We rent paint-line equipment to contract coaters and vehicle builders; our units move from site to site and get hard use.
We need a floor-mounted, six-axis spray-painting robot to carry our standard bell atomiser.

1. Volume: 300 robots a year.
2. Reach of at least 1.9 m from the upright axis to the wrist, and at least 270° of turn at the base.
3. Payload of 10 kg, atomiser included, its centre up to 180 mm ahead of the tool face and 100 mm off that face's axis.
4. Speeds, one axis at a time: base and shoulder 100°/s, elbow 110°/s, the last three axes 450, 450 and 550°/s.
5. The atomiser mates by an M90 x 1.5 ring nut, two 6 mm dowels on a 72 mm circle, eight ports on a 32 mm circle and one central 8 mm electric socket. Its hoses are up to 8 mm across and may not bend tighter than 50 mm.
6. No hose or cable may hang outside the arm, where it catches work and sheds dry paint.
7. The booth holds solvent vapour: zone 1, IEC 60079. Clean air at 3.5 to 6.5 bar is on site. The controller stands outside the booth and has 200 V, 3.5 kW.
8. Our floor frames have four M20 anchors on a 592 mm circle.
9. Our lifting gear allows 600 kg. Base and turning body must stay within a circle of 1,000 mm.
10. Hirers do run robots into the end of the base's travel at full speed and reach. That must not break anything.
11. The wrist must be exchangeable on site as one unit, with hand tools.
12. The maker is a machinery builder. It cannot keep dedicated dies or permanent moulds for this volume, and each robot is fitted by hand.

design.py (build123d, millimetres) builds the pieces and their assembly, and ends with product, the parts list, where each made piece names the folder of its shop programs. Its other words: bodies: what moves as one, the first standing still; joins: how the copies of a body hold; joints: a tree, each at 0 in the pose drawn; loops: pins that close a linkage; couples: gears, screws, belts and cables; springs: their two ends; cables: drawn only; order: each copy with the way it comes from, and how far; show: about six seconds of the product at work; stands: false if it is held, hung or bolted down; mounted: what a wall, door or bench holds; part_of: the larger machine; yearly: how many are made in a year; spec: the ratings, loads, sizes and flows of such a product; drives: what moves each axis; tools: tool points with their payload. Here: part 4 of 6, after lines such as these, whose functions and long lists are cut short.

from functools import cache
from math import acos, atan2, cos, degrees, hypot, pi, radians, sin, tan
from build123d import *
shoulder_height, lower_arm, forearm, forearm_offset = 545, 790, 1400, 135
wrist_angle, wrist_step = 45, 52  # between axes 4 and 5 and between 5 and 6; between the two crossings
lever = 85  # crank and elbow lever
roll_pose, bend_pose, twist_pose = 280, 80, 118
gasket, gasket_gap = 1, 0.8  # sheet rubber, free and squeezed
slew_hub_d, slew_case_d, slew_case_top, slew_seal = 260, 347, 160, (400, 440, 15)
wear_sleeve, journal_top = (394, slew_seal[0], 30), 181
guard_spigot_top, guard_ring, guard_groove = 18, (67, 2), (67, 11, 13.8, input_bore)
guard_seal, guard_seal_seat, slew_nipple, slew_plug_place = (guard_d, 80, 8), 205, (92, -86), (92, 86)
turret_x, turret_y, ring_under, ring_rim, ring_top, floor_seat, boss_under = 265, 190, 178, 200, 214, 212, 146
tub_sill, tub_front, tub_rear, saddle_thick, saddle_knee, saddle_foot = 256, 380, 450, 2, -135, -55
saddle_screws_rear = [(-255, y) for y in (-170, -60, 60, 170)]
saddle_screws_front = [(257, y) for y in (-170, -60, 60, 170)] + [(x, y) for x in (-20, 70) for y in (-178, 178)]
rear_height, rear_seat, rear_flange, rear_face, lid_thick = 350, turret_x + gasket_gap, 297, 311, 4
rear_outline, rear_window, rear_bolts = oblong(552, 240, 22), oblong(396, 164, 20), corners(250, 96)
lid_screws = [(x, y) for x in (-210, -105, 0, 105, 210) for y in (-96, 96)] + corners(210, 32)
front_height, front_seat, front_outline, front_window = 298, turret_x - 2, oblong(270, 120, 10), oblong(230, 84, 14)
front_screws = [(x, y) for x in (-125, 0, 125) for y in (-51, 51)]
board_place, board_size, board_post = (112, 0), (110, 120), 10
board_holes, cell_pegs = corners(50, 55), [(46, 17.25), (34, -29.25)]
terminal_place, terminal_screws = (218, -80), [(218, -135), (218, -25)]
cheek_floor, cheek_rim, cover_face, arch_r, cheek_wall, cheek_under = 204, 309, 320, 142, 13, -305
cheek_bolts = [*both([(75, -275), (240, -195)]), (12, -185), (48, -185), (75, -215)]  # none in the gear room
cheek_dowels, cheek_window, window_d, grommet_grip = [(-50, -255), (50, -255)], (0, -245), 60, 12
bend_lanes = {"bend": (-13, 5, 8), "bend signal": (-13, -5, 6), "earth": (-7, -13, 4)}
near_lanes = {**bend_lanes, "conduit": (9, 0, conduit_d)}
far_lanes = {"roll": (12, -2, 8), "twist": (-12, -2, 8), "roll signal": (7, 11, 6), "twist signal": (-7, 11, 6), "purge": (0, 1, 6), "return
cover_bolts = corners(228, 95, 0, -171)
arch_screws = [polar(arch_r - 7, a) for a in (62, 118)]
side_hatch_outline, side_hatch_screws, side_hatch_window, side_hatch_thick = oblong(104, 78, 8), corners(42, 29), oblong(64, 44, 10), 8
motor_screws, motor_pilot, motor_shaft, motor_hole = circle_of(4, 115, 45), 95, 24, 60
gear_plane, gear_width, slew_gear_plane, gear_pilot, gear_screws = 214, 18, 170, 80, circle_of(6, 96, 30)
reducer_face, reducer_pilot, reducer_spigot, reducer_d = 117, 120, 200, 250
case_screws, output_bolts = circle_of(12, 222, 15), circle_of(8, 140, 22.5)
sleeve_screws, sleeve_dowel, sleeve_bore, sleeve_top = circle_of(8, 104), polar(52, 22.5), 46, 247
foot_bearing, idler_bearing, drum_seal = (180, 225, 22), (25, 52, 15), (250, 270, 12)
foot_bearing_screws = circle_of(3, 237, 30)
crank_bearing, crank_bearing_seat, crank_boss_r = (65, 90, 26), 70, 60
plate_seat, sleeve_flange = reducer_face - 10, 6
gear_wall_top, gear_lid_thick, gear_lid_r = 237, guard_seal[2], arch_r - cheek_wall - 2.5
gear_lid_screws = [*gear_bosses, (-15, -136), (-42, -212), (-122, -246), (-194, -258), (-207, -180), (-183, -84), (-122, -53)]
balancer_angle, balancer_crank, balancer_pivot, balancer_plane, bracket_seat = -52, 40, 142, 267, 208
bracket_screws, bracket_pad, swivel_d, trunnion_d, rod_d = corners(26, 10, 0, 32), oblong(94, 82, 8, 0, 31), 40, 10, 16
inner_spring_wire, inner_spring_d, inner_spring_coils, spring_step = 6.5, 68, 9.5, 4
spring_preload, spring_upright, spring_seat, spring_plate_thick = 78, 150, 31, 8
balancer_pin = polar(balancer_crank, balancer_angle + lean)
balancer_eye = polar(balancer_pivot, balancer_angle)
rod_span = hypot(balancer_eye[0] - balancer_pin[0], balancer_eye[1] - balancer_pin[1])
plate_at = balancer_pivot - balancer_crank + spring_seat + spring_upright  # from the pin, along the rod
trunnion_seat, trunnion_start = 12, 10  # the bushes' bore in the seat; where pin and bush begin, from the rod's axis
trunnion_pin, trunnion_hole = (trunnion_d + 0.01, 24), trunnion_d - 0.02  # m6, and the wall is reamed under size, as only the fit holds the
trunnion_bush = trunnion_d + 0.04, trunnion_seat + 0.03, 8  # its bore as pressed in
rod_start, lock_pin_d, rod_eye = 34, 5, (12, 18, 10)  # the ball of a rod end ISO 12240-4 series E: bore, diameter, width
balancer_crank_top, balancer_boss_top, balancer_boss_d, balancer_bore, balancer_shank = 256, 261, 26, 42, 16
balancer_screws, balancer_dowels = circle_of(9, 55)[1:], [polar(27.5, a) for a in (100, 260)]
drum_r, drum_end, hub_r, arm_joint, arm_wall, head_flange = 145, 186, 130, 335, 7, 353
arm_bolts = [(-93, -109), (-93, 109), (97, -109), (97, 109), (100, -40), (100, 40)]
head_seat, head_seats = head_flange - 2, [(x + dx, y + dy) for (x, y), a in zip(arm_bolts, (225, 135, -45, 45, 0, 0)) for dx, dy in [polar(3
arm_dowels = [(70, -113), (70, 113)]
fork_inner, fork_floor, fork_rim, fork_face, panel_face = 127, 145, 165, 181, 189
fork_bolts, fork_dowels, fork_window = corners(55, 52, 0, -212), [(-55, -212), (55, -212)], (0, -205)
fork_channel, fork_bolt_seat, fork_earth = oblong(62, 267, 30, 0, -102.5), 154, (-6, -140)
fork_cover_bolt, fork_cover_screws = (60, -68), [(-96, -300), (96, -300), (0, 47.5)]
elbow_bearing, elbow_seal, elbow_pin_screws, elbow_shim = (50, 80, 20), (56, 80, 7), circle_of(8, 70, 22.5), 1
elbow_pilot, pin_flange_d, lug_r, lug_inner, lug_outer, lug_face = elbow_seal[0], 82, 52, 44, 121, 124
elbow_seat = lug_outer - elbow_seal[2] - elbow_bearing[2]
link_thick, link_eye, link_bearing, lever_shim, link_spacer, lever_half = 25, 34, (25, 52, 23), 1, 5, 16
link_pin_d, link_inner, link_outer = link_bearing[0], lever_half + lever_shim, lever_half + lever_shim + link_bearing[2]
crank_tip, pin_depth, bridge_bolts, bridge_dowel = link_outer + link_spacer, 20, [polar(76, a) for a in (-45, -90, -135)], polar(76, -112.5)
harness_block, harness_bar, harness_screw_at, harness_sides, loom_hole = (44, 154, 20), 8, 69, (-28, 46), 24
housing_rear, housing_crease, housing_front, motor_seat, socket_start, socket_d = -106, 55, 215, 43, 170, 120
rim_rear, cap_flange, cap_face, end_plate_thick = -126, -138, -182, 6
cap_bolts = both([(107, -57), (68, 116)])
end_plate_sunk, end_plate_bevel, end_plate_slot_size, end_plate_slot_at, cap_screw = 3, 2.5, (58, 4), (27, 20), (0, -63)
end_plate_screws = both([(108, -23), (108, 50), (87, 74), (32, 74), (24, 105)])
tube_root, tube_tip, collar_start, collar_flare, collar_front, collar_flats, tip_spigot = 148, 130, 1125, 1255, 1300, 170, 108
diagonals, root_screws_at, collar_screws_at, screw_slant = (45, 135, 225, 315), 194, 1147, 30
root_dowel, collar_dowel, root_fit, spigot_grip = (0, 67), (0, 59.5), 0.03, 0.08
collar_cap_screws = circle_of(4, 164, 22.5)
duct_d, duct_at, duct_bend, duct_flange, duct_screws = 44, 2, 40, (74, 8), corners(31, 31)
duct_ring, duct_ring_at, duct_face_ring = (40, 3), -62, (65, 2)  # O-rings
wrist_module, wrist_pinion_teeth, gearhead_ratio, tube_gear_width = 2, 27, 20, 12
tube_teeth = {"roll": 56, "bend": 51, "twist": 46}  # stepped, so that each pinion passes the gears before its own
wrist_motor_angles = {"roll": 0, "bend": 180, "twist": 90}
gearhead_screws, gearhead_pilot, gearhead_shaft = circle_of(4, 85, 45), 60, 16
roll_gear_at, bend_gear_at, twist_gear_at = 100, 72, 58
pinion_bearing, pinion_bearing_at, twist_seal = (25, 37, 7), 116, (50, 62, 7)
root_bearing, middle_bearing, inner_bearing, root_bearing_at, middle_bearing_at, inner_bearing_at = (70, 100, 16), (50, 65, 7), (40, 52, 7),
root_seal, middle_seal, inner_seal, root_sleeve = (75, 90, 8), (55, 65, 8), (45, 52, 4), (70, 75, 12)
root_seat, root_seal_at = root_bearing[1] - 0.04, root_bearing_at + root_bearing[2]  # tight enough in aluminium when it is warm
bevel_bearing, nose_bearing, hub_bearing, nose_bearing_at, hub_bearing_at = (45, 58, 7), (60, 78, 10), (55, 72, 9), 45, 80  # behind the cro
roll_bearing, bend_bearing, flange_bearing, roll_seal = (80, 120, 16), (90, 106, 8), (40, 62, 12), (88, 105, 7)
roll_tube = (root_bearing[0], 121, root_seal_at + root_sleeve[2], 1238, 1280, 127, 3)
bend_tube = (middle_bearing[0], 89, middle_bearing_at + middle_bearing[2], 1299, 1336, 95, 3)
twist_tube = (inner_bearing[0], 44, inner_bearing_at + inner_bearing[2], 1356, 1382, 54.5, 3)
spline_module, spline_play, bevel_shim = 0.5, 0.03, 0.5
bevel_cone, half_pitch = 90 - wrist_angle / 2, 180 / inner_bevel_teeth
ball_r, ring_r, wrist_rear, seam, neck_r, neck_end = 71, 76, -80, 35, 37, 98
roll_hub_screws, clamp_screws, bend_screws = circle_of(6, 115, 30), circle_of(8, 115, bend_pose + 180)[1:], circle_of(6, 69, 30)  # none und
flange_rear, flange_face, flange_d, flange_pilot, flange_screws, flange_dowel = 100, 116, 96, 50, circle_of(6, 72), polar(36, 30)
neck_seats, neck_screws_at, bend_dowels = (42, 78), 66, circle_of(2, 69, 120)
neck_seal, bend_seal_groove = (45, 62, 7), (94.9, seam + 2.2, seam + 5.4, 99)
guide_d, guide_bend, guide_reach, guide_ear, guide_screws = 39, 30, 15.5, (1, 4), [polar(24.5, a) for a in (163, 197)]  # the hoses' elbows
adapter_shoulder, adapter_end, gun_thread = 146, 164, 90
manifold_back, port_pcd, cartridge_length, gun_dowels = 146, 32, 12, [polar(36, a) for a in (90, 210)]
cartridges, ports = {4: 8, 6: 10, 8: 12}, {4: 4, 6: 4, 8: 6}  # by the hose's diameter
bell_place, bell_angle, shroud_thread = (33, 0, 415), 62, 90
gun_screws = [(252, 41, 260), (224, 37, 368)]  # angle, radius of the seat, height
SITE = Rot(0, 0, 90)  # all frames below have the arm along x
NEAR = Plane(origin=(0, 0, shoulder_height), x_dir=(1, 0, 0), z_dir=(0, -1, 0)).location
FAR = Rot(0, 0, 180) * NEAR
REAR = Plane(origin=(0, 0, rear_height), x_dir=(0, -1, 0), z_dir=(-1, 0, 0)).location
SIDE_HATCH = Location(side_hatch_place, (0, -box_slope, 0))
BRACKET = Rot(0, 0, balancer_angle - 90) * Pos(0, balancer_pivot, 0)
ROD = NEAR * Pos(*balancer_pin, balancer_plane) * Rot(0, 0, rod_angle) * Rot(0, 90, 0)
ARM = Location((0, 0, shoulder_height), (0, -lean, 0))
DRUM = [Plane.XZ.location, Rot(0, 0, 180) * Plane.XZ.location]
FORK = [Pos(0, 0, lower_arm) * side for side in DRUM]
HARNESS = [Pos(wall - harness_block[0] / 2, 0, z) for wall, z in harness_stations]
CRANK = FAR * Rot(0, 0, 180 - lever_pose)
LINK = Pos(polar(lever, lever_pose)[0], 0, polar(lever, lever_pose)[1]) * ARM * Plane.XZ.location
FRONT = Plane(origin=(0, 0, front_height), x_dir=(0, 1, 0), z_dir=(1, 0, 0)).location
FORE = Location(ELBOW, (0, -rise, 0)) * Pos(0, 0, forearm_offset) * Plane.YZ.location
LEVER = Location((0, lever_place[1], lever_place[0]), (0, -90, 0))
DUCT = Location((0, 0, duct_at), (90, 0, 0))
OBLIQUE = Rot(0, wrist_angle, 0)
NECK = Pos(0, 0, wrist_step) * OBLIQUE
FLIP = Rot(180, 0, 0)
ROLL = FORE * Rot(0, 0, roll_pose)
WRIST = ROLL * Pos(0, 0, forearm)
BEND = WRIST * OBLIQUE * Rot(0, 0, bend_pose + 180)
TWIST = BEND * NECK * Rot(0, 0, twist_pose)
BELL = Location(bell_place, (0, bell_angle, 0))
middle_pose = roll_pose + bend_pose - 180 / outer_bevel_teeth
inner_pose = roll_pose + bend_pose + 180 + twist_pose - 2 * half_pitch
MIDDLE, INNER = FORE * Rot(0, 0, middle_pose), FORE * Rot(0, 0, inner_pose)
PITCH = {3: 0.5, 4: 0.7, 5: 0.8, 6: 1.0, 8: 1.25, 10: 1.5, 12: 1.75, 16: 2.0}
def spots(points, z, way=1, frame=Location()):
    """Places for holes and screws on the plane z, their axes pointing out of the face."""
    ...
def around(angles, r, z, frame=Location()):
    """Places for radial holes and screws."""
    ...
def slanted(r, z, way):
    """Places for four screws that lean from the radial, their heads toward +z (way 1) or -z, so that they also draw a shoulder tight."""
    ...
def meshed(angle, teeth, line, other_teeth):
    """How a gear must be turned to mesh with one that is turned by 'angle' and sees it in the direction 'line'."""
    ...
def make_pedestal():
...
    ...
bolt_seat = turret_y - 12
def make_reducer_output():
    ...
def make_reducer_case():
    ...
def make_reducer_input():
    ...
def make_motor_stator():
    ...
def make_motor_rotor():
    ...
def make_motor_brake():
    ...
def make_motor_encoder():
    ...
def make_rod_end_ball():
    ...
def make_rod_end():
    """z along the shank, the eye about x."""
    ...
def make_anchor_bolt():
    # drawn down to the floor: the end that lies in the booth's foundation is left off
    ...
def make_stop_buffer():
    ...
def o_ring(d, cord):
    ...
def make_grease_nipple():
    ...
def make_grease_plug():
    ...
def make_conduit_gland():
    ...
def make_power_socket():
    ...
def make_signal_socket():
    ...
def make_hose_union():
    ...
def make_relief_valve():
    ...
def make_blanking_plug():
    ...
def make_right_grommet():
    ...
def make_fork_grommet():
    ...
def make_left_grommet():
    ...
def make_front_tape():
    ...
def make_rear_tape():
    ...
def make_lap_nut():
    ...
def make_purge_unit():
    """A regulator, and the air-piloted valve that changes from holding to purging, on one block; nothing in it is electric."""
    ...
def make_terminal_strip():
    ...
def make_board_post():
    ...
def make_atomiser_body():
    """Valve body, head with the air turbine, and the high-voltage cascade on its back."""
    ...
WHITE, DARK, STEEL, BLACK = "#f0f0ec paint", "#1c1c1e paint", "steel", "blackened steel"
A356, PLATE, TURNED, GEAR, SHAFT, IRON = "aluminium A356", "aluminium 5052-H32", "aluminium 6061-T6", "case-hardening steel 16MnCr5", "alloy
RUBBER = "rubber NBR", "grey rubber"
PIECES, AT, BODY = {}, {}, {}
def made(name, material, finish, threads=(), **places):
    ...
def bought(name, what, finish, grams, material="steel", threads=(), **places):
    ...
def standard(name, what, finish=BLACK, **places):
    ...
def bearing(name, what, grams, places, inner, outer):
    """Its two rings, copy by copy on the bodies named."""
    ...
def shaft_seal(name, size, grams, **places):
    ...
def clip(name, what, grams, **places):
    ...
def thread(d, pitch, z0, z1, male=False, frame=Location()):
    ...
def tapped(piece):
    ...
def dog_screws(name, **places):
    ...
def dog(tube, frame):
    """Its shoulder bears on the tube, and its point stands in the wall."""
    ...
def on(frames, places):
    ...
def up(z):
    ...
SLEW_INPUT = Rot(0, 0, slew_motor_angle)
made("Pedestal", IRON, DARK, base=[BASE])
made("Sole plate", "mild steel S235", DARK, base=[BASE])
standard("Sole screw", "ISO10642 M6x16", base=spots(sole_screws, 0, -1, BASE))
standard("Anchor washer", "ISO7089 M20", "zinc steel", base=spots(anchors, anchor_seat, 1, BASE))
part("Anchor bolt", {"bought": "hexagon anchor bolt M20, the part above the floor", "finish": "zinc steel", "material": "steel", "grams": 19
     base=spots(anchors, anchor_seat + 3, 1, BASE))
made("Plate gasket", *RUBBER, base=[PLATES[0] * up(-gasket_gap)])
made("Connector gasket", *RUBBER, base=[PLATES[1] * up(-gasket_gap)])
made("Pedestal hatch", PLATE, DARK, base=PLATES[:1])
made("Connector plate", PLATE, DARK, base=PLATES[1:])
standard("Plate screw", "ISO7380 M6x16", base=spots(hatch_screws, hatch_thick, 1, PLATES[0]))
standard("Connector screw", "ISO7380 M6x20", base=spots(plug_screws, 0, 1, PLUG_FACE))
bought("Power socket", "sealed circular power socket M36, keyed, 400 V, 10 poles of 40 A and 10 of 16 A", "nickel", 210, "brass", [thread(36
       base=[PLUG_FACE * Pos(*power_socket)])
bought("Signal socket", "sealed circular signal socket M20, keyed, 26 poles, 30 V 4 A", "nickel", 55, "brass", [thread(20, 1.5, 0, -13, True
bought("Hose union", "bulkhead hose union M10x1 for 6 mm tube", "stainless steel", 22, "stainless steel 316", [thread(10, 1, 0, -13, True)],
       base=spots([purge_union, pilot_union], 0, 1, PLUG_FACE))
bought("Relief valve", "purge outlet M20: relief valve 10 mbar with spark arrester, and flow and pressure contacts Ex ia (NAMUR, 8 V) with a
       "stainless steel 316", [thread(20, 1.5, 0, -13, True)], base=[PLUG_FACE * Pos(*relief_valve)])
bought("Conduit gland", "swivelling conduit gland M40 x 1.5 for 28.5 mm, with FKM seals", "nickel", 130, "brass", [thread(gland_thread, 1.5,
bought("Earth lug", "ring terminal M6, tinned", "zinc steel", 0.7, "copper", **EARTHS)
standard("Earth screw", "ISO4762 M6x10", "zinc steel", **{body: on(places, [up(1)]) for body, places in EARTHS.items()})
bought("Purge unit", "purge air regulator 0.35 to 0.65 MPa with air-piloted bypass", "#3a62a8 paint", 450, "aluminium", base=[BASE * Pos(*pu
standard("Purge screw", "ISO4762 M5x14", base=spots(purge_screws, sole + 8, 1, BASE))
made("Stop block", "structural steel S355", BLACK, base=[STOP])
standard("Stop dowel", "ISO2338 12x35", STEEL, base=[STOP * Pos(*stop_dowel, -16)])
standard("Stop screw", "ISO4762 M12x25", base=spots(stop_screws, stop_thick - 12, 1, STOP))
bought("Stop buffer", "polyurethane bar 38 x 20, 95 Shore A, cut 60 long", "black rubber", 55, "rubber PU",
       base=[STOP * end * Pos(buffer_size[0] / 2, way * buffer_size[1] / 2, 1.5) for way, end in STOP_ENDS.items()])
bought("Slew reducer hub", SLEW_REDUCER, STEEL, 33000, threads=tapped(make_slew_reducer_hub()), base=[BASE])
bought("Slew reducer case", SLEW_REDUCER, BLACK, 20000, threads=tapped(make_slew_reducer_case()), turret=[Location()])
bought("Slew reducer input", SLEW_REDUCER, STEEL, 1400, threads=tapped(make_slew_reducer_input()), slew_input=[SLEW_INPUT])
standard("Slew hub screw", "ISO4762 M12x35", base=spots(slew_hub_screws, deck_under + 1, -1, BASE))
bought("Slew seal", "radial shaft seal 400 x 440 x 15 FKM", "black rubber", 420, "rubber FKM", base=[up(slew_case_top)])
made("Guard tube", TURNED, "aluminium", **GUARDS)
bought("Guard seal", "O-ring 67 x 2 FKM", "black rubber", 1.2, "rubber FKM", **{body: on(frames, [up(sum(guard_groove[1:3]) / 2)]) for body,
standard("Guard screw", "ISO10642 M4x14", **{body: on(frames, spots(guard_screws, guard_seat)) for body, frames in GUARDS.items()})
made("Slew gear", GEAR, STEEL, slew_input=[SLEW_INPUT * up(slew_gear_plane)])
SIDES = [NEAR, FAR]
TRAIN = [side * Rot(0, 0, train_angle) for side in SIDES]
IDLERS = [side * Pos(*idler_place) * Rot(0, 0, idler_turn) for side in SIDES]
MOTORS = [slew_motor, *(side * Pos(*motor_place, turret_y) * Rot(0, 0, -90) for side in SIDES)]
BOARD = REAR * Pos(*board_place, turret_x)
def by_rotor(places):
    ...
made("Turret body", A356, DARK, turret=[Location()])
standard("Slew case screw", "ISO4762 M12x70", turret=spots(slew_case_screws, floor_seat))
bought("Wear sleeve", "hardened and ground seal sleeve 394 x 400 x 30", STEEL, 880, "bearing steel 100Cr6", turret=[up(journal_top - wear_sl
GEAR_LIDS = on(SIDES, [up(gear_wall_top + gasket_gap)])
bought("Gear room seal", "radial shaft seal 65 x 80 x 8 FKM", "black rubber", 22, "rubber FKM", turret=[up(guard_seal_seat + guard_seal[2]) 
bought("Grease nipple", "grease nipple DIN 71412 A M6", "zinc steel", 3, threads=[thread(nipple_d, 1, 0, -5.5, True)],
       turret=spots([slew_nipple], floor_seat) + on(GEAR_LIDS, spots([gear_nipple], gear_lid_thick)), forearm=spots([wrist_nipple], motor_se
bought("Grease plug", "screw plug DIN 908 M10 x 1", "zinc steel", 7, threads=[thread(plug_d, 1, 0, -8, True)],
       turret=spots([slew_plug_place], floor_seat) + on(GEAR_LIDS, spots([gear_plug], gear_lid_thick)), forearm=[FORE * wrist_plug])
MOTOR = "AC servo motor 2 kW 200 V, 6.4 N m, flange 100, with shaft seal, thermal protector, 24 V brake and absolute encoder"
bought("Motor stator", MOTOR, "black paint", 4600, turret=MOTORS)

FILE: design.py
bought("Motor rotor", MOTOR, STEEL, 1500, **by_rotor([Location()]))
bought("Motor brake", MOTOR, "grey paint", 1100, turret=MOTORS)
bought("Motor encoder", MOTOR, "#b02020 plastic", 200, "plastic", turret=MOTORS)
made("Motor pinion", GEAR, STEEL, **by_rotor([Location()]))
standard("Pinion screw", "ISO4026 M6x6", **by_rotor(around([90], motor_shaft / 2 + 6, pinion_screw_at)))
standard("Motor screw", "ISO4762 M6x25", turret=on(MOTORS, spots(motor_screws, -14, -1)))
bought("Terminal strip", "plug-in distribution block, 400 V 41 A, with keyed plugs: two of 10 poles for the trunks, six of 4 for the motors", "grey plastic", 260, "plastic", turret=[Pos(*terminal_place, ring_top)])
standard("Terminal screw", "ISO4762 M5x16", turret=spots(terminal_screws, ring_top + 4))
SADDLE_SCREWS = spots(saddle_screws_rear, tub_rear) + spots(saddle_screws_front, tub_front)
for end in ("Rear", "Front"):
    made(f"{end} saddle", PLATE, DARK, turret=[Location()])
    bought(f"{end} tape", "self-adhesive sponge tape, closed-cell NBR foam, 3 thick", "black rubber", 12, "foam", turret=[Location()])
bought("Saddle spacer", "spacer washer 5.3 x 10 x 2", "zinc steel", 1, turret=SADDLE_SCREWS)
standard("Saddle screw", "ISO4017 M5x12", turret=on(SADDLE_SCREWS, [up(tape_gap + saddle_thick)]))

standard("Lap nut", "CLINCH M5", "zinc steel", turret=spots(lap_screws, -saddle_thick - gasket_gap, -1, LAP))
made("Lap gasket", *RUBBER, turret=[LAP * up(-gasket_gap)])
standard("Lap screw", "ISO4017 M5x8", turret=spots(lap_screws, saddle_thick, 1, LAP))
bought("Board post", "hexagon spacer M3 x 10, male and female", "brass", 2, "brass", [*tapped(make_board_post()), thread(3, 0.5, 0, -6, True)], turret=spots(board_holes, 0, 1, BOARD))
made("Brake board", "FR4", "green", turret=[BOARD * up(board_post)])
standard("Board screw", "ISO4762 M3x6", turret=spots(board_holes, board_post + 1.6, 1, BOARD))
made("Rear gasket", *RUBBER, turret=[REAR * up(turret_x)])
made("Rear frame", A356, WHITE, turret=[REAR])
standard("Rear washer", "ISO7089 M12", turret=spots(rear_bolts, rear_flange - 4, 1, REAR))
standard("Rear bolt", "ISO4762 M12x50", turret=spots(rear_bolts, rear_flange - 1.5, 1, REAR))
made("Lid gasket", *RUBBER, turret=[REAR * up(rear_face)])
made("Rear lid", PLATE, WHITE, turret=[REAR * up(rear_face + gasket_gap)])
standard("Lid screw", "ISO7380 M4x12", turret=spots(lid_screws, rear_face + gasket_gap + lid_thick, 1, REAR))
made("Front gasket", *RUBBER, turret=[FRONT * up(front_seat)])
made("Front lid", PLATE, DARK, turret=[FRONT * up(front_seat + gasket_gap)])
standard("Front screw", "ISO7380 M5x12", turret=spots(front_screws, front_seat + gasket_gap + lid_thick, 1, FRONT))

# gear cheeks
made("Gear cheek", A356, WHITE, turret=SIDES)
standard("Cheek dowel", "ISO2338 8x24", STEEL, turret=on(SIDES, spots(cheek_dowels, turret_y - 12)))
standard("Cheek bolt", "ISO4762 M10x30", turret=on(SIDES, spots(cheek_bolts, cheek_floor)))
REDUCER = "hollow cycloidal reducer size 100C, 36.75:1, 980 N m, through-bolt output, with main bearings"
OUTPUTS = [ARM * DRUM[0], CRANK]
bought("Reducer case", REDUCER, BLACK, 8500, threads=tapped(make_reducer_case()), turret=SIDES)
bought("Reducer output", REDUCER, STEEL, 9800, lower_arm=OUTPUTS[:1], crank=OUTPUTS[1:])
bought("Reducer input", REDUCER, STEEL, 1400, threads=tapped(make_reducer_input()), shoulder_input=TRAIN[:1], elbow_input=TRAIN[1:])
standard("Case screw", "ISO4762 M8x30", turret=on(SIDES, spots(case_screws, cheek_floor)))
standard("Output bolt", "ISO4762 M12x80", lower_arm=spots(output_bolts, bolt_seat, 1, OUTPUTS[0]), crank=spots(output_bolts, bolt_seat, 1, OUTPUTS[1]))
made("Input gear", GEAR, STEEL, shoulder_input=[TRAIN[0] * up(gear_plane)], elbow_input=[TRAIN[1] * up(gear_plane)])
standard("Gear screw", "ISO10642 M6x30", slew_input=spots(gear_screws, slew_gear_plane + gear_width, 1, SLEW_INPUT),
         shoulder_input=spots(gear_screws, gear_plane + gear_width, 1, TRAIN[0]), elbow_input=spots(gear_screws, gear_plane + gear_width, 1, TRAIN[1]))
made("Idler gear", GEAR, STEEL, shoulder_idler=IDLERS[:1], elbow_idler=IDLERS[1:])
made("Idler stud", SHAFT, STEEL, turret=IDLERS)
made("Idler spacer", "steel C45", BLACK, turret=IDLERS)
bought("Blanking plug", "rubber blanking plug for a hole of 15", "black rubber", 2, "rubber NBR", turret=spots(bracket_screws, turret_y + 8, -1, FAR * BRACKET))  # flush, for the saddle's tape; this cheek has no balancer
bearing("Idler bearing", "ball bearing 6205-2RS", 130, on(IDLERS, [up(gear_plane)]), ["turret"] * 2, ["shoulder idler", "elbow idler"])
bought("Wide washer", "washer ISO 7093 M10", "zinc steel", 12, turret=on(IDLERS, [up(idler_top)]))
standard("Washer screw", "ISO7380 M10x20", turret=on(IDLERS, [up(idler_top + 2.5)]), forearm=[FORE * LEVER * FLIP * up(keeper_face)])
made("Gear gasket", *RUBBER, turret=on(SIDES, [up(gear_wall_top)]))
made("Gear lid", PLATE, "aluminium", turret=GEAR_LIDS)
standard("Gear lid screw", "ISO7380 M5x20", turret=on(GEAR_LIDS, spots(gear_lid_screws, gear_lid_thick)))
made("Cheek gasket", *RUBBER, turret=on(SIDES, [up(cheek_rim)]))
made("Side cover", A356, WHITE, turret=SIDES)
standard("Cover washer", "ISO7089 M12", turret=on(SIDES, spots(cover_bolts, cover_bolt_seat)))
standard("Cover bolt", "ISO4762 M12x35", turret=on(SIDES, spots(cover_bolts, cover_bolt_seat + 2.5)))
standard("Arch screw", "ISO4762 M4x16", turret=on(SIDES, spots(arch_screws, cover_face - 4)))
made("Hatch gasket", *RUBBER, turret=on(SIDES, [SIDE_HATCH * up(side_hatch_seat)]))
made("Side hatch", PLATE, WHITE, turret=on(SIDES, [SIDE_HATCH * up(side_hatch_seat + gasket_gap)]))
standard("Hatch screw", "ISO10642 M4x16", turret=on(SIDES, spots(side_hatch_screws, side_hatch_seat + gasket_gap + side_hatch_thick, 1, SIDE_HATCH)))

# balancer
SWIVEL = ROD * up(rod_span)
PIN = NEAR * Pos(*balancer_pin)
made("Shoulder sleeve", SHAFT, STEEL, lower_arm=OUTPUTS[:1])
standard("Sleeve screw", "ISO10642 M6x20", lower_arm=spots(sleeve_screws, plate_seat + sleeve_flange, 1, OUTPUTS[0]))
standard("Sleeve dowel", "ISO2338 6x14", STEEL, lower_arm=spots([sleeve_dowel], plate_seat - 9, 1, OUTPUTS[0]))
made("Balancer crank", SHAFT, BLACK, lower_arm=[OUTPUTS[0] * TO_PIN])
standard("Balancer screw", "ISO4762 M5x16", lower_arm=spots(balancer_screws, balancer_crank_top - 5, 1, OUTPUTS[0] * TO_PIN))
standard("Balancer dowel", "ISO2338 5x16", STEEL, lower_arm=spots(balancer_dowels, sleeve_top - 9, 1, OUTPUTS[0] * TO_PIN))
made("Balancer pin", SHAFT, STEEL, lower_arm=[PIN])
made("Balancer wall", TURNED, "aluminium", turret=[NEAR * BRACKET])
standard("Wall screw", "ISO4762 M8x22", turret=spots(bracket_screws, turret_y + 8, -1, NEAR * BRACKET))
TRUNNIONS = [NEAR * Location((*balancer_eye, balancer_plane + way * trunnion_start), (90 - 90 * way, 0, 0)) for way in (1, -1)]
bought("Trunnion pin", "hardened and ground dowel pin ISO 8734 10 x 24", STEEL, 15, turret=TRUNNIONS)
made("Spring seat", "steel C45", BLACK, spring_seat=[SWIVEL])
bought("Rod bush", "steel-backed PTFE bush 16 x 18 x 20", "bronze", 8, spring_seat=[SWIVEL * up(-10), SWIVEL * up(spring_seat - 6)])
bought("Trunnion bush", "steel-backed PTFE bush 10 x 12 x 8", "bronze", 2, spring_seat=TRUNNIONS)
made("Balancer rod", "hardened shaft steel", STEEL, balancer_rod=[ROD])
made("Balancer spring", "spring steel", "#2f6f3f paint", spring_seat=[SWIVEL * up(spring_seat)])
made("Inner spring", "spring steel", "#2f6f3f paint", spring_seat=[SWIVEL * up(spring_seat + spring_step)])
made("Spring plate", "steel C45", BLACK, balancer_rod=[ROD * up(plate_at)])
standard("Spring screw", "ISO10642 M10x30", balancer_rod=[ROD * up(plate_at + spring_plate_thick)])
ROD_END = "rod end ISO 12240-4 series E, maintenance-free, bore 12, M12 male"
bought("Rod end", ROD_END, "zinc steel", 75, threads=[thread(12, PITCH[12], 24, 54, True)], balancer_rod=[ROD])
bought("Rod end ball", ROD_END, STEEL, 9, lower_arm=[PIN * up(balancer_plane)])
standard("Lock nut", "ISO4035 M12", "zinc steel", balancer_rod=[ROD * up(rod_start - 6) * Rot(0, 0, 30)])
bought("Rod end washer", "washer ISO 7093 M6, 300 HV", "zinc steel", 3, lower_arm=[PIN * up(pin_land + rod_eye[2])])
standard("Rod end screw", "ISO7380 M6x10", lower_arm=[PIN * up(pin_land + rod_eye[2] + 1.6)])

# lower arm
FORKS = on([ARM], FORK)
made("Arm foot", A356, DARK, lower_arm=[ARM])
bought("Drum seal", "radial shaft seal 250 x 270 x 12 FKM", "black rubber", 140, "rubber FKM", lower_arm=on([ARM], [side * up(drum_end - drum_seal[2]) for side in DRUM]))
bearing("Foot bearing", "ball bearing 61836-2RS", 2000, [CRANK * up(crank_shoulder)], ["crank"], ["lower arm"])
bought("Bearing washer", "washer ISO 7093 M6", "zinc steel", 3, lower_arm=spots(foot_bearing_screws, reducer_face, 1, ARM * DRUM[1]))
standard("Bearing screw", "ISO7380 M6x12", lower_arm=spots(foot_bearing_screws, reducer_face + 1.6, 1, ARM * DRUM[1]))
made("Elbow crank", IRON, DARK, crank=[CRANK])
made("Crank web", IRON, DARK, crank=[CRANK])
standard("Bridge dowel", "ISO2338 12x30", STEEL, crank=[CRANK * Pos(*bridge_dowel, -crank_tip - 16)])
standard("Bridge bolt", "ISO4762 M12x120", crank=spots(bridge_bolts, bridge_seat, 1, CRANK))
bearing("Crank bearing", "sealed needle roller bearing 65 x 90 x 26", 480, [ARM * DRUM[0] * up(crank_bearing_seat)], ["crank"], ["lower arm"])
made("Crank pin", SHAFT, STEEL, crank=[CRANK * Pos(lever, 0)])
LINKS = [LINK * Pos(0, link_middle) * side * up(link_inner + link_thick) * FLIP for side in (Location(), FLIP)]
made("Elbow link", "structural steel S355", DARK, link=LINKS[:1], left_link=LINKS[1:])
bearing("Link bearing", "sealed spherical roller bearing 25 x 52 x 23", 240, on(LINKS, spots(link_eyes, link_thick - link_bearing[2])), ["forearm", "crank", "crank", "forearm"],
        ["link"] * 2 + ["left link"] * 2)
bought("Link spacer", "spacer ring 25 x 33 x 5, hardened", STEEL, 14, crank=[CRANK * Pos(lever, 0) * side * up(link_outer) for side in (FLIP, Location())])
bought("Lever shim", "shim ring DIN 988 25 x 35 x 1", STEEL, 4, forearm=[FORE * LEVER * side * up(lever_half) for side in (Location(), FLIP)])
made("Arm head", A356, DARK, lower_arm=[ARM])
standard("Arm dowel", "ISO2338 8x20", STEEL, lower_arm=spots(arm_dowels, arm_joint - 10, 1, ARM))
standard("Arm bolt", "ISO4762 M10x30", lower_arm=spots(arm_bolts, head_seat, 1, ARM))
CLAMPS = on([ARM], HARNESS)
made("Harness block", *RUBBER, lower_arm=CLAMPS)
made("Harness bar", "mild steel S235", "zinc steel", lower_arm=on(CLAMPS, around([180], harness_block[0] / 2, 0)))
standard("Harness screw", "ISO10642 M6x60", lower_arm=[place for frame in CLAMPS for place in harness_screws(frame)])
made("Fork plate", A356, DARK, lower_arm=FORKS)
standard("Fork dowel", "ISO2338 8x20", STEEL, lower_arm=on(FORKS, spots(fork_dowels, fork_inner - 10)))
standard("Fork bolt", "ISO4762 M10x45", lower_arm=on(FORKS, spots(fork_bolts, fork_bolt_seat)))
made("Elbow pin", SHAFT, STEEL, lower_arm=FORKS)
made("Elbow shim", "stainless steel 304", "stainless steel", lower_arm=on(FORKS, [up(fork_floor)]))
standard("Elbow pin screw", "ISO4762 M6x20", lower_arm=on(FORKS, spots(elbow_pin_screws, pin_flange)))
bearing("Elbow bearing", "tapered roller bearing 32010 X, with a sealing washer", 370, on(FORKS, [up(elbow_seat)]), ["lower arm"] * 2, ["forearm"] * 2)
bought("Elbow seal", "radial shaft seal 56 x 80 x 7 FKM", "black rubber", 28, "rubber FKM", forearm=on(FORKS, [up(lug_outer) * FLIP]))
CHEEK_WINDOWS, FORK_WINDOWS = on(SIDES, [Pos(*cheek_window, turret_y)]), on(FORKS, [Pos(*fork_window, fork_inner)])
for name, lanes, places in (("Right grommet", near_lanes, {"turret": CHEEK_WINDOWS[:1]}), ("Fork grommet", bend_lanes, {"lower_arm": FORK_WINDOWS[:1]}),
                            ("Left grommet", far_lanes, {"turret": CHEEK_WINDOWS[1:], "lower_arm": FORK_WINDOWS[1:]})):
    bought(name, f"slit cable grommet for a hole of 60, pierced for {len(lanes)} lines", "black rubber", 60, "rubber NBR", **places)
FORK_COVERS = on(FORKS, [up(gasket_gap)])
made("Fork gasket", *RUBBER, lower_arm=on(FORKS, [up(fork_rim)]))
made("Right fork cover", A356, DARK, lower_arm=FORK_COVERS[:1])
made("Left fork cover", A356, DARK, lower_arm=FORK_COVERS[1:])
standard("Fork cover bolt", "ISO4762 M8x20", lower_arm=[side * Pos(*flipped([fork_cover_bolt], hand)[0], fork_face - 10) for side, hand in zip(FORK_COVERS, (1, -1))])
standard("Fork cover screw", "ISO4762 M4x20", lower_arm=on(FORK_COVERS, spots(fork_cover_screws, fork_face - 6)))

# forearm
tube_turns = {"roll": roll_pose, "bend": middle_pose, "twist": inner_pose}
GEARHEADS = [FORE * Pos(*wrist_motor_places[name], motor_seat) * Rot(0, 0, 180) for name in wrist_motor_angles]
PINIONS = {name: FORE * Pos(*wrist_motor_places[name]) * Rot(0, 0, meshed(tube_turns[name], tube_teeth[name], angle, wrist_pinion_teeth)) for name, angle in wrist_motor_angles.items()}
PINION_SEATS = {"roll": PINIONS["roll"] * up(pinion_seat), "bend": PINIONS["bend"] * up(pinion_seat),
                "twist": PINIONS["twist"] * up(pinion_seat + short_hub + wrist_pinion_width) * FLIP}
made("Drive housing", A356, WHITE, forearm=[FORE])
made("Lever pin", SHAFT, "chrome", forearm=[FORE * LEVER])
made("Link washer", "steel C45", "zinc steel", forearm=[FORE * LEVER * FLIP])
GEARMOTOR = "AC servo gear motor 400 W 200 V with sealed planetary gearbox 20:1 of 3 arcmin, thermal protector, 24 V brake and absolute encoder"
bought("Gearhead case", GEARMOTOR, "aluminium", 750, forearm=GEARHEADS)
bought("Gearhead shaft", GEARMOTOR, STEEL, 550, **{f"{name}_pinion": [frame * up(motor_seat)] for name, frame in PINIONS.items()})
bought("Wrist stator", GEARMOTOR, "black paint", 950, forearm=GEARHEADS)
bought("Wrist rotor", GEARMOTOR, STEEL, 300, **{f"{name}_rotor": [frame * up(motor_seat)] for name, frame in PINIONS.items()})
bought("Wrist brake", GEARMOTOR, "grey paint", 350, forearm=GEARHEADS)
bought("Wrist encoder", GEARMOTOR, "#b02020 plastic", 80, "plastic", forearm=GEARHEADS)
standard("Gearhead screw", "ISO4762 M5x20", forearm=on(GEARHEADS, spots(gearhead_screws, -10, -1)))
made("Roll pinion", GEAR, STEEL, roll_pinion=[PINION_SEATS["roll"]])
made("Wrist pinion", GEAR, STEEL, bend_pinion=[PINION_SEATS["bend"]], twist_pinion=[PINION_SEATS["twist"]])
standard("Wrist pinion screw", "ISO4026 M5x6", **{f"{name}_pinion": around([90], gearhead_shaft / 2 + 6, 7, frame) for name, frame in PINION_SEATS.items()})
bearing("Pinion bearing", "ball bearing 61805-2RS", 22, [PINIONS["roll"] * up(pinion_bearing_at)], ["roll pinion"], ["forearm"])
BUSHES = [FORE * Pos(*bush_places[name]) * Rot(0, 0, angle + 90) for name, angle in wrist_motor_angles.items()]
made("Motor bush", "steel C45", STEEL, forearm=on(BUSHES, [up(motor_seat)]))
made("Pinion bush", "steel C45", STEEL, forearm=[BUSHES[0] * up(pinion_bearing_at - 1)])
shaft_seal("Twist seal", twist_seal, 15, forearm=[FORE * up(motor_seat)])
shaft_seal("Wrist seal", neck_seal, 17, bend=[BEND * NECK * up(neck_end) * FLIP])
made("Hose duct", "PA12", "grey plastic", forearm=[FORE])
bought("Duct seal", "O-ring 40 x 3 FEP-sheathed FKM", "black rubber", 2, "rubber FKM", forearm=[FORE * DUCT * up(-duct_ring_at)])
bought("Duct face seal", "O-ring 65 x 2 FEP-sheathed FKM", "black rubber", 1.2, "rubber FKM", forearm=[FORE * up(motor_seat - 0.75)])
standard("Duct screw", "ISO4762 M4x16", forearm=spots(duct_screws, motor_seat - duct_flange[1], -1, FORE))
RIM, CAP, END = (FORE * up(-k * gasket_gap) for k in (1, 2, 3))
made("Rim gasket", *RUBBER, forearm=[FORE * up(housing_rear - gasket), RIM * up(rim_rear - gasket)])
made("Housing rim", PLATE, DARK, forearm=[RIM])
made("Rear cap", A356, WHITE, forearm=[CAP])
standard("Cap bolt", "ISO4762 M8x45", forearm=spots(cap_bolts, cap_flange + 4, -1, CAP))
standard("Cap screw", "ISO4762 M4x16", forearm=spots([cap_screw], cap_flange + 4, -1, CAP))
made("End gasket", *RUBBER, forearm=[CAP * up(cap_face - gasket)])
made("End plate", TURNED, WHITE, forearm=[END * up(cap_face) * Rot(0, 180, 0)])
standard("End plate screw", "ISO10642 M4x14", forearm=spots(end_plate_screws, cap_face - end_plate_thick, -1, END))
made("Forearm tube", A356, WHITE, forearm=[FORE])
standard("Root bolt", "ISO4762 M10x35", forearm=on([FORE], slanted(root_head, root_screws_at, -1)))
standard("Forearm dowel", "ISO2338 6x14", STEEL, forearm=[FORE * Pos(*root_dowel, housing_front - 7), FORE * Pos(*collar_dowel, collar_start - 7)])
made("Collar", A356, WHITE, forearm=[FORE])
standard("Collar bolt", "ISO4762 M8x20", forearm=on([FORE], slanted(collar_head, collar_screws_at, 1)))
made("Collar cap", PLATE, DARK, forearm=[FORE * up(collar_front)])
standard("Collar cap screw", "ISO10642 M5x18", forearm=spots(collar_cap_screws, collar_front + cap_thick, 1, FORE))
bought("Roll seal", "radial shaft seal 88 x 105 x 7 FKM", "black rubber", 25, "rubber FKM", forearm=[FORE * up(collar_front + 0.5)])

# drive tubes and wrist
TUBE_BEVEL = MIDDLE * up(forearm) * FLIP
IDLE = WRIST * OBLIQUE
made("Roll tube", "structural steel S355", STEEL, roll=[ROLL])
made("Bend tube", "structural steel S355", STEEL, bend_tube=[MIDDLE])
made("Twist tube", "structural steel S355", STEEL, twist_tube=[INNER])
made("Roll gear", GEAR, STEEL, roll=[ROLL])
made("Bend gear", GEAR, STEEL, bend_gear=[MIDDLE])
made("Twist gear", GEAR, STEEL, twist_gear=[INNER])
dog_screws("Tube gear screw", roll=dog(roll_tube, ROLL), bend_gear=dog(bend_tube, MIDDLE), twist_gear=dog(twist_tube, INNER))
bearing("Root bearing", "ball bearing 61914-2RS", 350, [FORE * up(root_bearing_at)], ["roll"], ["forearm"])
bearing("Middle bearing", "ball bearing 61810-2RS", 52, [FORE * up(middle_bearing_at)], ["bend tube"], ["roll"])
bearing("Inner bearing", "ball bearing 61808-2RS", 34, [FORE * up(inner_bearing_at)], ["twist tube"], ["bend gear"])
clip("Root circlip", "snap ring SB 100, a circlip for a bore", 16, forearm=[FORE * up(root_bearing_at)])
clip("Middle circlip", "snap ring SB 65, a circlip for a bore", 6, roll=[ROLL * up(middle_bearing_at)])
clip("Inner circlip", "snap ring SB 52, a circlip for a bore", 4, bend_gear=[MIDDLE * up(inner_bearing_at)])
bought("Root sleeve", "hardened and ground seal sleeve 70 x 75 x 12", STEEL, 54, "bearing steel 100Cr6", roll=[ROLL * up(root_seal_at)])
shaft_seal("Root seal", root_seal, 22, forearm=[FORE * up(root_seal_at + root_seal[2]) * FLIP])
shaft_seal("Middle seal", middle_seal, 12, roll=[ROLL * up(roll_gear_at + middle_seal[2]) * FLIP])
shaft_seal("Inner seal", inner_seal, 5, bend_gear=[MIDDLE * up(bend_gear_at + inner_seal[2]) * FLIP])
bearing("Nose bearing", "ball bearing 61812-2RS", 110, [TUBE_BEVEL * up(nose_bearing_at)], ["bend tube"], ["roll"])
bearing("Hub bearing", "ball bearing 61811-2RS", 83, [TUBE_BEVEL * up(hub_bearing_at)], ["bend tube"], ["roll"])
bearing("Bevel bearing", "ball bearing 61809-2RS", 40, [*(TUBE_BEVEL * up(z) for z in (bevel_web, rear_bevel_bearing_at)), *(IDLE * up(z) for z in idler_bearings_at)],
        ["twist tube"] * 2 + ["twist idler"] * 2, ["bend tube"] * 2 + ["bend"] * 2)
made("Bevel spacer", "steel C45", STEEL, bend_tube=[TUBE_BEVEL * up(bevel_web + bevel_bearing[2])])
bearing("Roll bearing", "crossed roller bearing 80 x 120 x 16", 700, [FORE * up(collar_front - roll_bearing[2])], ["roll"], ["forearm"])
made("Roll hub", "stainless steel 303", "stainless steel", [thread(80, 2, -150, -117, True)], roll=[WRIST])
made("Lock ring", "steel C45", BLACK, [thread(80, 2, -128, -116)], roll=[WRIST])
standard("Lock ring screw", "ISO4026 M4x8", roll=around([90], 48, lock_ring_at, WRIST))
made("Roll housing", TURNED, "#18181a paint", roll=[WRIST])
standard("Roll hub screw", "ISO4762 M5x14", roll=spots(roll_hub_screws, -85, -1, WRIST))
standard("Ball plug", "ISO4026 M6x8", roll=around([90], 73.5, ball_plug_at, WRIST))
bearing("Bend bearing", "sealed crossed roller bearing 90 x 106 x 8", 120, [IDLE * up(bend_seat)], ["bend"], ["roll"])
made("Bend clamp", "stainless steel 303", "#18181a paint", roll=[IDLE * up(seam)])
bought("Bend seal", "X-ring 94.9 x 2.62 FKM", "black rubber", 3, "rubber FKM", bend=[BEND * up(bend_seal_groove[1] + 0.3)])
standard("Clamp screw", "ISO10642 M3x14", roll=spots(clamp_screws, seam + clamp_thick, 1, IDLE))
made("Tube bevel", GEAR, STEEL, bend_tube=[TUBE_BEVEL])
made("Bend bevel", GEAR, STEEL, bend=[BEND])
made("Bend housing", A356, DARK, bend=[BEND])
standard("Bevel screw", "ISO4762 M4x12", bend=spots(bend_screws, outer_web + 4, -1, BEND))
standard("Bevel dowel", "ISO2338 4x12", STEEL, bend=spots(bend_dowels, bend_seat - 6, 1, BEND))
IDLER = BEND * Rot(0, 0, twist_pose - half_pitch)
GUIDES = {"roll": [IDLE], "bend": [BEND * up(wrist_step) * FLIP]}
made("Inner bevel", GEAR, STEEL, twist_tube=[INNER * up(forearm) * FLIP], flange=[TWIST])
made("Idler bevel", GEAR, STEEL, twist_idler=[IDLER, IDLER * up(wrist_step) * FLIP])
bought("Inner shim", "shim ring 40 x 47, picked from 0.3 to 0.7", STEEL, 2, flange=[TWIST * up(inner_bevel_end)])
bought("Middle shim", "shim ring 52 x 57.8, picked from 0.3 to 0.7", STEEL, 2, bend_tube=[TUBE_BEVEL * up(tube_bevel_floor - bevel_shim)])
bought("Outer shim", "shim ring 60 x 66, picked from 0.3 to 0.7", STEEL, 2, bend_tube=[TUBE_BEVEL * up(nose_bearing_at - bevel_shim)])
made("Hose elbow", "PA12", "grey plastic", **GUIDES)
standard("Hose elbow screw", "ISO7380 M3x10", **{body: on(frames, spots(guide_screws, guide_ear[1])) for body, frames in GUIDES.items()})
made("Idler sleeve", SHAFT, STEEL, twist_idler=[IDLER])
bearing("Flange bearing", "ball bearing 61908-2RS", 120, on([TWIST], [up(z) for z in neck_seats]), ["flange"] * 2, ["bend"] * 2)
made("Neck spacer", TURNED, "aluminium", bend=[BEND * NECK])
standard("Neck screw", "ISO4026 M5x8", bend=around((90, 270), neck_r, neck_screws_at, BEND * NECK))
made("Tool flange", "stainless steel 303", "stainless steel", flange=[TWIST])
clip("Flange circlip", "circlip DIN 471 40 x 1.75", 6, flange=[TWIST * up(neck_seats[0])])
standard("Flange dowel", "ISO2338 6x14", STEEL, flange=[TWIST * Pos(*flange_dowel, flange_face - 8)])
made("Gun adapter", TURNED, "aluminium", [thread(gun_thread, 1.5, thread_relief[2], adapter_end, True)], flange=[TWIST])
standard("Adapter screw", "ISO4762 M6x30", flange=spots(flange_screws, flange_face + 20, 1, TWIST))
for name, d in (("Air cartridge", 8), ("Wide cartridge", 6), ("Narrow cartridge", 4)):
    bought(name, f"push-in cartridge for a hole of {cartridges[d]} and {d} mm tube", "stainless steel", 4, "stainless steel 316", flange=spots(ports_of(d), manifold_back, 1, TWIST))
bought("Port seal", "O-ring 5 x 1.5 FFKM", "black rubber", 0.1, "rubber FKM", flange=spots(ports_of(4, 6), adapter_end - port_seal_depth + 0.75, 1, TWIST))
bought("Air port seal", "O-ring 7 x 1.5 FFKM", "black rubber", 0.1, "rubber FKM", flange=spots(ports_of(8), adapter_end - port_seal_depth + 0.75, 1, TWIST))
bought("Cascade socket", "sealed press-in socket 8 mm, 4 poles, 30 V 2 A", "nickel", 4, "brass", flange=[TWIST * up(adapter_end - 12)])
standard("Gun dowel", "ISO2338 6x14", STEEL, flange=spots(gun_dowels, adapter_end - 8, 1, TWIST))
ATOMISER = "electrostatic rotary bell atomiser, 60 degree head, air turbine, paint and flush valves, cascade 24 V 20 W"
bought("Atomiser body", ATOMISER, "#141416 plastic", 3900, "acetal (POM)", [thread(shroud_thread, 1.5, 0, 18, True, BELL), *tapped(make_atomiser_body())], flange=[TWIST])
standard("Gun screw", "ISO7380 M5x12", STEEL, flange=[around([angle], r, z, TWIST)[0] for angle, r, z in gun_screws])
bought("Atomiser nut", ATOMISER, "#141416 plastic", 130, "acetal (POM)", [thread(gun_thread, 1.5, adapter_shoulder + 1, adapter_end + 2)], flange=[TWIST])
bought("Bell cup", ATOMISER, "chrome", 40, "titanium", flange=[TWIST * BELL])
made("Bell shroud", TURNED, "chrome", [thread(shroud_thread, 1.5, 0, 19)], flange=[TWIST * BELL])
bought("Shroud seal", "O-ring 41 x 2 FFKM", "black rubber", 0.8, "rubber FKM", flange=[TWIST * BELL * up(148.8)])

if __name__ == "__main__":
    assembly = Compound(children=[
        *[SITE * place * make_pedestal() for place in AT["Pedestal"]],  # Pedestal
        *[SITE * place * make_sole_plate() for place in AT["Sole plate"]],  # Sole plate
        *[SITE * place * screw("ISO10642 M6x16") for place in AT["Sole screw"]],  # Sole screw
        *[SITE * place * plain_ring(21, 37, 3) for place in AT["Anchor washer"]],  # Anchor washer
        *[SITE * place * make_anchor_bolt() for place in AT["Anchor bolt"]],  # Anchor bolt
        *[SITE * place * make_plate_gasket() for place in AT["Plate gasket"]],  # Plate gasket
        *[SITE * place * make_connector_gasket() for place in AT["Connector gasket"]],  # Connector gasket
        *[SITE * place * make_pedestal_hatch() for place in AT["Pedestal hatch"]],  # Pedestal hatch
        *[SITE * place * make_connector_plate() for place in AT["Connector plate"]],  # Connector plate
        *[SITE * place * screw("ISO7380 M6x16") for place in AT["Plate screw"]],  # Plate screw
        *[SITE * place * screw("ISO7380 M6x20") for place in AT["Connector screw"]],  # Connector screw
        *[SITE * place * make_power_socket() for place in AT["Power socket"]],  # Power socket
        *[SITE * place * make_signal_socket() for place in AT["Signal socket"]],  # Signal socket
        *[SITE * place * make_hose_union() for place in AT["Hose union"]],  # Hose union
        *[SITE * place * make_relief_valve() for place in AT["Relief valve"]],  # Relief valve
        *[SITE * place * make_conduit_gland() for place in AT["Conduit gland"]],  # Conduit gland
        *[SITE * place * plain_ring(6.4, 12, 1) for place in AT["Earth lug"]],  # Earth lug
        *[SITE * place * screw("ISO4762 M6x10") for place in AT["Earth screw"]],  # Earth screw
        *[SITE * place * make_purge_unit() for place in AT["Purge unit"]],  # Purge unit
        *[SITE * place * screw("ISO4762 M5x14") for place in AT["Purge screw"]],  # Purge screw
        *[SITE * place * make_stop_block() for place in AT["Stop block"]],  # Stop block
        *[SITE * place * dowel(12, 35) for place in AT["Stop dowel"]],  # Stop dowel
        *[SITE * place * screw("ISO4762 M12x25") for place in AT["Stop screw"]],  # Stop screw
        *[SITE * place * make_stop_buffer() for place in AT["Stop buffer"]],  # Stop buffer
        *[SITE * place * make_slew_reducer_hub() for place in AT["Slew reducer hub"]],  # Slew reducer hub
        *[SITE * place * make_slew_reducer_case() for place in AT["Slew reducer case"]],  # Slew reducer case
        *[SITE * place * make_slew_reducer_input() for place in AT["Slew reducer input"]],  # Slew reducer input
        *[SITE * place * screw("ISO4762 M12x35") for place in AT["Slew hub screw"]],  # Slew hub screw
        *[SITE * place * lip_seal(*slew_seal) for place in AT["Slew seal"]],  # Slew seal
        *[SITE * place * make_guard_tube() for place in AT["Guard tube"]],  # Guard tube
        *[SITE * place * o_ring(*guard_ring) for place in AT["Guard seal"]],  # Guard seal
        *[SITE * place * screw("ISO10642 M4x14") for place in AT["Guard screw"]],  # Guard screw
        *[SITE * place * make_slew_gear() for place in AT["Slew gear"]],  # Slew gear
        *[SITE * place * make_turret_body() for place in AT["Turret body"]],  # Turret body
        *[SITE * place * screw("ISO4762 M12x70") for place in AT["Slew case screw"]],  # Slew case screw
        *[SITE * place * plain_ring(*wear_sleeve) for place in AT["Wear sleeve"]],  # Wear sleeve
        *[SITE * place * lip_seal(*guard_seal) for place in AT["Gear room seal"]],  # Gear room seal
        *[SITE * place * make_grease_nipple() for place in AT["Grease nipple"]],  # Grease nipple
        *[SITE * place * make_grease_plug() for place in AT["Grease plug"]],  # Grease plug
        *[SITE * place * make_motor_stator() for place in AT["Motor stator"]],  # Motor stator
        *[SITE * place * make_motor_rotor() for place in AT["Motor rotor"]],  # Motor rotor
        *[SITE * place * make_motor_brake() for place in AT["Motor brake"]],  # Motor brake
        *[SITE * place * make_motor_encoder() for place in AT["Motor encoder"]],  # Motor encoder
        *[SITE * place * make_motor_pinion() for place in AT["Motor pinion"]],  # Motor pinion
        *[SITE * place * screw("ISO4026 M6x6") for place in AT["Pinion screw"]],  # Pinion screw
        *[SITE * place * screw("ISO4762 M6x25") for place in AT["Motor screw"]],  # Motor screw
        *[SITE * place * make_terminal_strip() for place in AT["Terminal strip"]],  # Terminal strip
        *[SITE * place * screw("ISO4762 M5x16") for place in AT["Terminal screw"]],  # Terminal screw
        *[SITE * place * make_rear_saddle() for place in AT["Rear saddle"]],  # Rear saddle
        *[SITE * place * make_rear_tape() for place in AT["Rear tape"]],  # Rear tape
        *[SITE * place * make_front_saddle() for place in AT["Front saddle"]],  # Front saddle
        *[SITE * place * make_front_tape() for place in AT["Front tape"]],  # Front tape
        *[SITE * place * plain_ring(5.3, 10, tape_gap) for place in AT["Saddle spacer"]],  # Saddle spacer
        *[SITE * place * screw("ISO4017 M5x12") for place in AT["Saddle screw"]],  # Saddle screw
        *[SITE * place * make_lap_nut() for place in AT["Lap nut"]],  # Lap nut
        *[SITE * place * make_lap_gasket() for place in AT["Lap gasket"]],  # Lap gasket
        *[SITE * place * screw("ISO4017 M5x8") for place in AT["Lap screw"]],  # Lap screw
        *[SITE * place * make_board_post() for place in AT["Board post"]],  # Board post
        *[SITE * place * make_brake_board() for place in AT["Brake board"]],  # Brake board
        *[SITE * place * screw("ISO4762 M3x6") for place in AT["Board screw"]],  # Board screw
        *[SITE * place * make_rear_gasket() for place in AT["Rear gasket"]],  # Rear gasket
        *[SITE * place * make_rear_frame() for place in AT["Rear frame"]],  # Rear frame
        *[SITE * place * plain_ring(13, 24, 2.5) for place in AT["Rear washer"]],  # Rear washer
        *[SITE * place * screw("ISO4762 M12x50") for place in AT["Rear bolt"]],  # Rear bolt
        *[SITE * place * make_lid_gasket() for place in AT["Lid gasket"]],  # Lid gasket
        *[SITE * place * make_rear_lid() for place in AT["Rear lid"]],  # Rear lid
        *[SITE * place * screw("ISO7380 M4x12") for place in AT["Lid screw"]],  # Lid screw
        *[SITE * place * make_front_gasket() for place in AT["Front gasket"]],  # Front gasket
        *[SITE * place * make_front_lid() for place in AT["Front lid"]],  # Front lid
        *[SITE * place * screw("ISO7380 M5x12") for place in AT["Front screw"]],  # Front screw
        *[SITE * place * make_gear_cheek() for place in AT["Gear cheek"]],  # Gear cheek
        *[SITE * place * dowel(8, 24) for place in AT["Cheek dowel"]],  # Cheek dowel
        *[SITE * place * screw("ISO4762 M10x30") for place in AT["Cheek bolt"]],  # Cheek bolt
        *[SITE * place * make_reducer_case() for place in AT["Reducer case"]],  # Reducer case
        *[SITE * place * make_reducer_output() for place in AT["Reducer output"]],  # Reducer output
        *[SITE * place * make_reducer_input() for place in AT["Reducer input"]],  # Reducer input
        *[SITE * place * screw("ISO4762 M8x30") for place in AT["Case screw"]],  # Case screw
        *[SITE * place * screw("ISO4762 M12x80") for place in AT["Output bolt"]],  # Output bolt
        *[SITE * place * make_input_gear() for place in AT["Input gear"]],  # Input gear
        *[SITE * place * screw("ISO10642 M6x30") for place in AT["Gear screw"]],  # Gear screw
        *[SITE * place * make_idler_gear() for place in AT["Idler gear"]],  # Idler gear
        *[SITE * place * make_idler_stud() for place in AT["Idler stud"]],  # Idler stud
        *[SITE * place * make_idler_spacer() for place in AT["Idler spacer"]],  # Idler spacer
        *[SITE * place * make_blanking_plug() for place in AT["Blanking plug"]],  # Blanking plug
        *[SITE * place * inner_ring(*idler_bearing) for place in AT["Idler bearing inner"]],  # Idler bearing inner
        *[SITE * place * outer_ring(*idler_bearing) for place in AT["Idler bearing outer"]],  # Idler bearing outer
        *[SITE * place * plain_ring(10.5, 30, 2.5) for place in AT["Wide washer"]],  # Wide washer
        *[SITE * place * screw("ISO7380 M10x20") for place in AT["Washer screw"]],  # Washer screw
        *[SITE * place * make_gear_gasket() for place in AT["Gear gasket"]],  # Gear gasket
        *[SITE * place * make_gear_lid() for place in AT["Gear lid"]],  # Gear lid
        *[SITE * place * screw("ISO7380 M5x20") for place in AT["Gear lid screw"]],  # Gear lid screw
        *[SITE * place * make_cheek_gasket() for place in AT["Cheek gasket"]],  # Cheek gasket
        *[SITE * place * make_side_cover() for place in AT["Side cover"]],  # Side cover
        *[SITE * place * plain_ring(13, 24, 2.5) for place in AT["Cover washer"]],  # Cover washer
        *[SITE * place * screw("ISO4762 M12x35") for place in AT["Cover bolt"]],  # Cover bolt
        *[SITE * place * screw("ISO4762 M4x16") for place in AT["Arch screw"]],  # Arch screw
        *[SITE * place * make_hatch_gasket() for place in AT["Hatch gasket"]],  # Hatch gasket
        *[SITE * place * make_side_hatch() for place in AT["Side hatch"]],  # Side hatch
        *[SITE * place * screw("ISO10642 M4x16") for place in AT["Hatch screw"]],  # Hatch screw
        *[SITE * place * make_shoulder_sleeve() for place in AT["Shoulder sleeve"]],  # Shoulder sleeve
        *[SITE * place * screw("ISO10642 M6x20") for place in AT["Sleeve screw"]],  # Sleeve screw
        *[SITE * place * dowel(6, 14) for place in AT["Sleeve dowel"]],  # Sleeve dowel
        *[SITE * place * make_balancer_crank() for place in AT["Balancer crank"]],  # Balancer crank
        *[SITE * place * screw("ISO4762 M5x16") for place in AT["Balancer screw"]],  # Balancer screw
        *[SITE * place * dowel(5, 16) for place in AT["Balancer dowel"]],  # Balancer dowel
        *[SITE * place * make_balancer_pin() for place in AT["Balancer pin"]],  # Balancer pin
        *[SITE * place * make_balancer_wall() for place in AT["Balancer wall"]],  # Balancer wall
        *[SITE * place * screw("ISO4762 M8x22") for place in AT["Wall screw"]],  # Wall screw
        *[SITE * place * dowel(*trunnion_pin) for place in AT["Trunnion pin"]],  # Trunnion pin
        *[SITE * place * make_spring_seat() for place in AT["Spring seat"]],  # Spring seat
        *[SITE * place * plain_ring(rod_d + 0.06, 18, 20) for place in AT["Rod bush"]],  # Rod bush
        *[SITE * place * plain_ring(*trunnion_bush) for place in AT["Trunnion bush"]],  # Trunnion bush
        *[SITE * place * make_balancer_rod() for place in AT["Balancer rod"]],  # Balancer rod
        *[SITE * place * make_balancer_spring() for place in AT["Balancer spring"]],  # Balancer spring
        *[SITE * place * make_inner_spring() for place in AT["Inner spring"]],  # Inner spring
        *[SITE * place * make_spring_plate() for place in AT["Spring plate"]],  # Spring plate
        *[SITE * place * screw("ISO10642 M10x30") for place in AT["Spring screw"]],  # Spring screw
        *[SITE * place * make_rod_end() for place in AT["Rod end"]],  # Rod end
        *[SITE * place * make_rod_end_ball() for place in AT["Rod end ball"]],  # Rod end ball
        *[SITE * place * make_lock_nut() for place in AT["Lock nut"]],  # Lock nut
        *[SITE * place * plain_ring(6.4, 18, 1.6) for place in AT["Rod end washer"]],  # Rod end washer
        *[SITE * place * screw("ISO7380 M6x10") for place in AT["Rod end screw"]],  # Rod end screw
        *[SITE * place * make_arm_foot() for place in AT["Arm foot"]],  # Arm foot
        *[SITE * place * lip_seal(*drum_seal) for place in AT["Drum seal"]],  # Drum seal
        *[SITE * place * inner_ring(*foot_bearing) for place in AT["Foot bearing inner"]],  # Foot bearing inner
        *[SITE * place * outer_ring(*foot_bearing) for place in AT["Foot bearing outer"]],  # Foot bearing outer
        *[SITE * place * plain_ring(6.4, 18, 1.6) for place in AT["Bearing washer"]],  # Bearing washer
        *[SITE * place * screw("ISO7380 M6x12") for place in AT["Bearing screw"]],  # Bearing screw
        *[SITE * place * make_elbow_crank() for place in AT["Elbow crank"]],  # Elbow crank
        *[SITE * place * make_crank_web() for place in AT["Crank web"]],  # Crank web
        *[SITE * place * dowel(12, 30) for place in AT["Bridge dowel"]],  # Bridge dowel
        *[SITE * place * screw("ISO4762 M12x120") for place in AT["Bridge bolt"]],  # Bridge bolt
        *[SITE * place * inner_ring(*crank_bearing) for place in AT["Crank bearing inner"]],  # Crank bearing inner
        *[SITE * place * outer_ring(*crank_bearing) for place in AT["Crank bearing outer"]],  # Crank bearing outer
        *[SITE * place * make_crank_pin() for place in AT["Crank pin"]],  # Crank pin
        *[SITE * place * make_elbow_link() for place in AT["Elbow link"]],  # Elbow link
        *[SITE * place * inner_ring(*link_bearing) for place in AT["Link bearing inner"]],  # Link bearing inner

        *[SITE * place * outer_ring(*link_bearing) for place in AT["Link bearing outer"]],  # Link bearing outer
        *[SITE * place * plain_ring(link_pin_d + 0.1, 33, link_spacer) for place in AT["Link spacer"]],  # Link spacer
        *[SITE * place * plain_ring(link_pin_d + 0.1, 35, lever_shim) for place in AT["Lever shim"]],  # Lever shim
        *[SITE * place * make_arm_head() for place in AT["Arm head"]],  # Arm head
        *[SITE * place * dowel(8, 20) for place in AT["Arm dowel"]],  # Arm dowel
        *[SITE * place * screw("ISO4762 M10x30") for place in AT["Arm bolt"]],  # Arm bolt
        *[SITE * place * make_harness_block() for place in AT["Harness block"]],  # Harness block
        *[SITE * place * make_harness_bar() for place in AT["Harness bar"]],  # Harness bar
        *[SITE * place * screw("ISO10642 M6x60") for place in AT["Harness screw"]],  # Harness screw
        *[SITE * place * make_fork_plate() for place in AT["Fork plate"]],  # Fork plate
        *[SITE * place * dowel(8, 20) for place in AT["Fork dowel"]],  # Fork dowel
        *[SITE * place * screw("ISO4762 M10x45") for place in AT["Fork bolt"]],  # Fork bolt
        *[SITE * place * make_elbow_pin() for place in AT["Elbow pin"]],  # Elbow pin
        *[SITE * place * make_elbow_shim() for place in AT["Elbow shim"]],  # Elbow shim
        *[SITE * place * screw("ISO4762 M6x20") for place in AT["Elbow pin screw"]],  # Elbow pin screw
        *[SITE * place * inner_ring(*elbow_bearing) for place in AT["Elbow bearing inner"]],  # Elbow bearing inner
        *[SITE * place * outer_ring(*elbow_bearing) for place in AT["Elbow bearing outer"]],  # Elbow bearing outer
        *[SITE * place * lip_seal(*elbow_seal) for place in AT["Elbow seal"]],  # Elbow seal
        *[SITE * place * make_right_grommet() for place in AT["Right grommet"]],  # Right grommet
        *[SITE * place * make_fork_grommet() for place in AT["Fork grommet"]],  # Fork grommet
        *[SITE * place * make_left_grommet() for place in AT["Left grommet"]],  # Left grommet
        *[SITE * place * make_fork_gasket() for place in AT["Fork gasket"]],  # Fork gasket
        *[SITE * place * make_right_fork_cover() for place in AT["Right fork cover"]],  # Right fork cover
        *[SITE * place * make_left_fork_cover() for place in AT["Left fork cover"]],  # Left fork cover
        *[SITE * place * screw("ISO4762 M8x20") for place in AT["Fork cover bolt"]],  # Fork cover bolt
        *[SITE * place * screw("ISO4762 M4x20") for place in AT["Fork cover screw"]],  # Fork cover screw
        *[SITE * place * make_drive_housing() for place in AT["Drive housing"]],  # Drive housing
        *[SITE * place * make_lever_pin() for place in AT["Lever pin"]],  # Lever pin
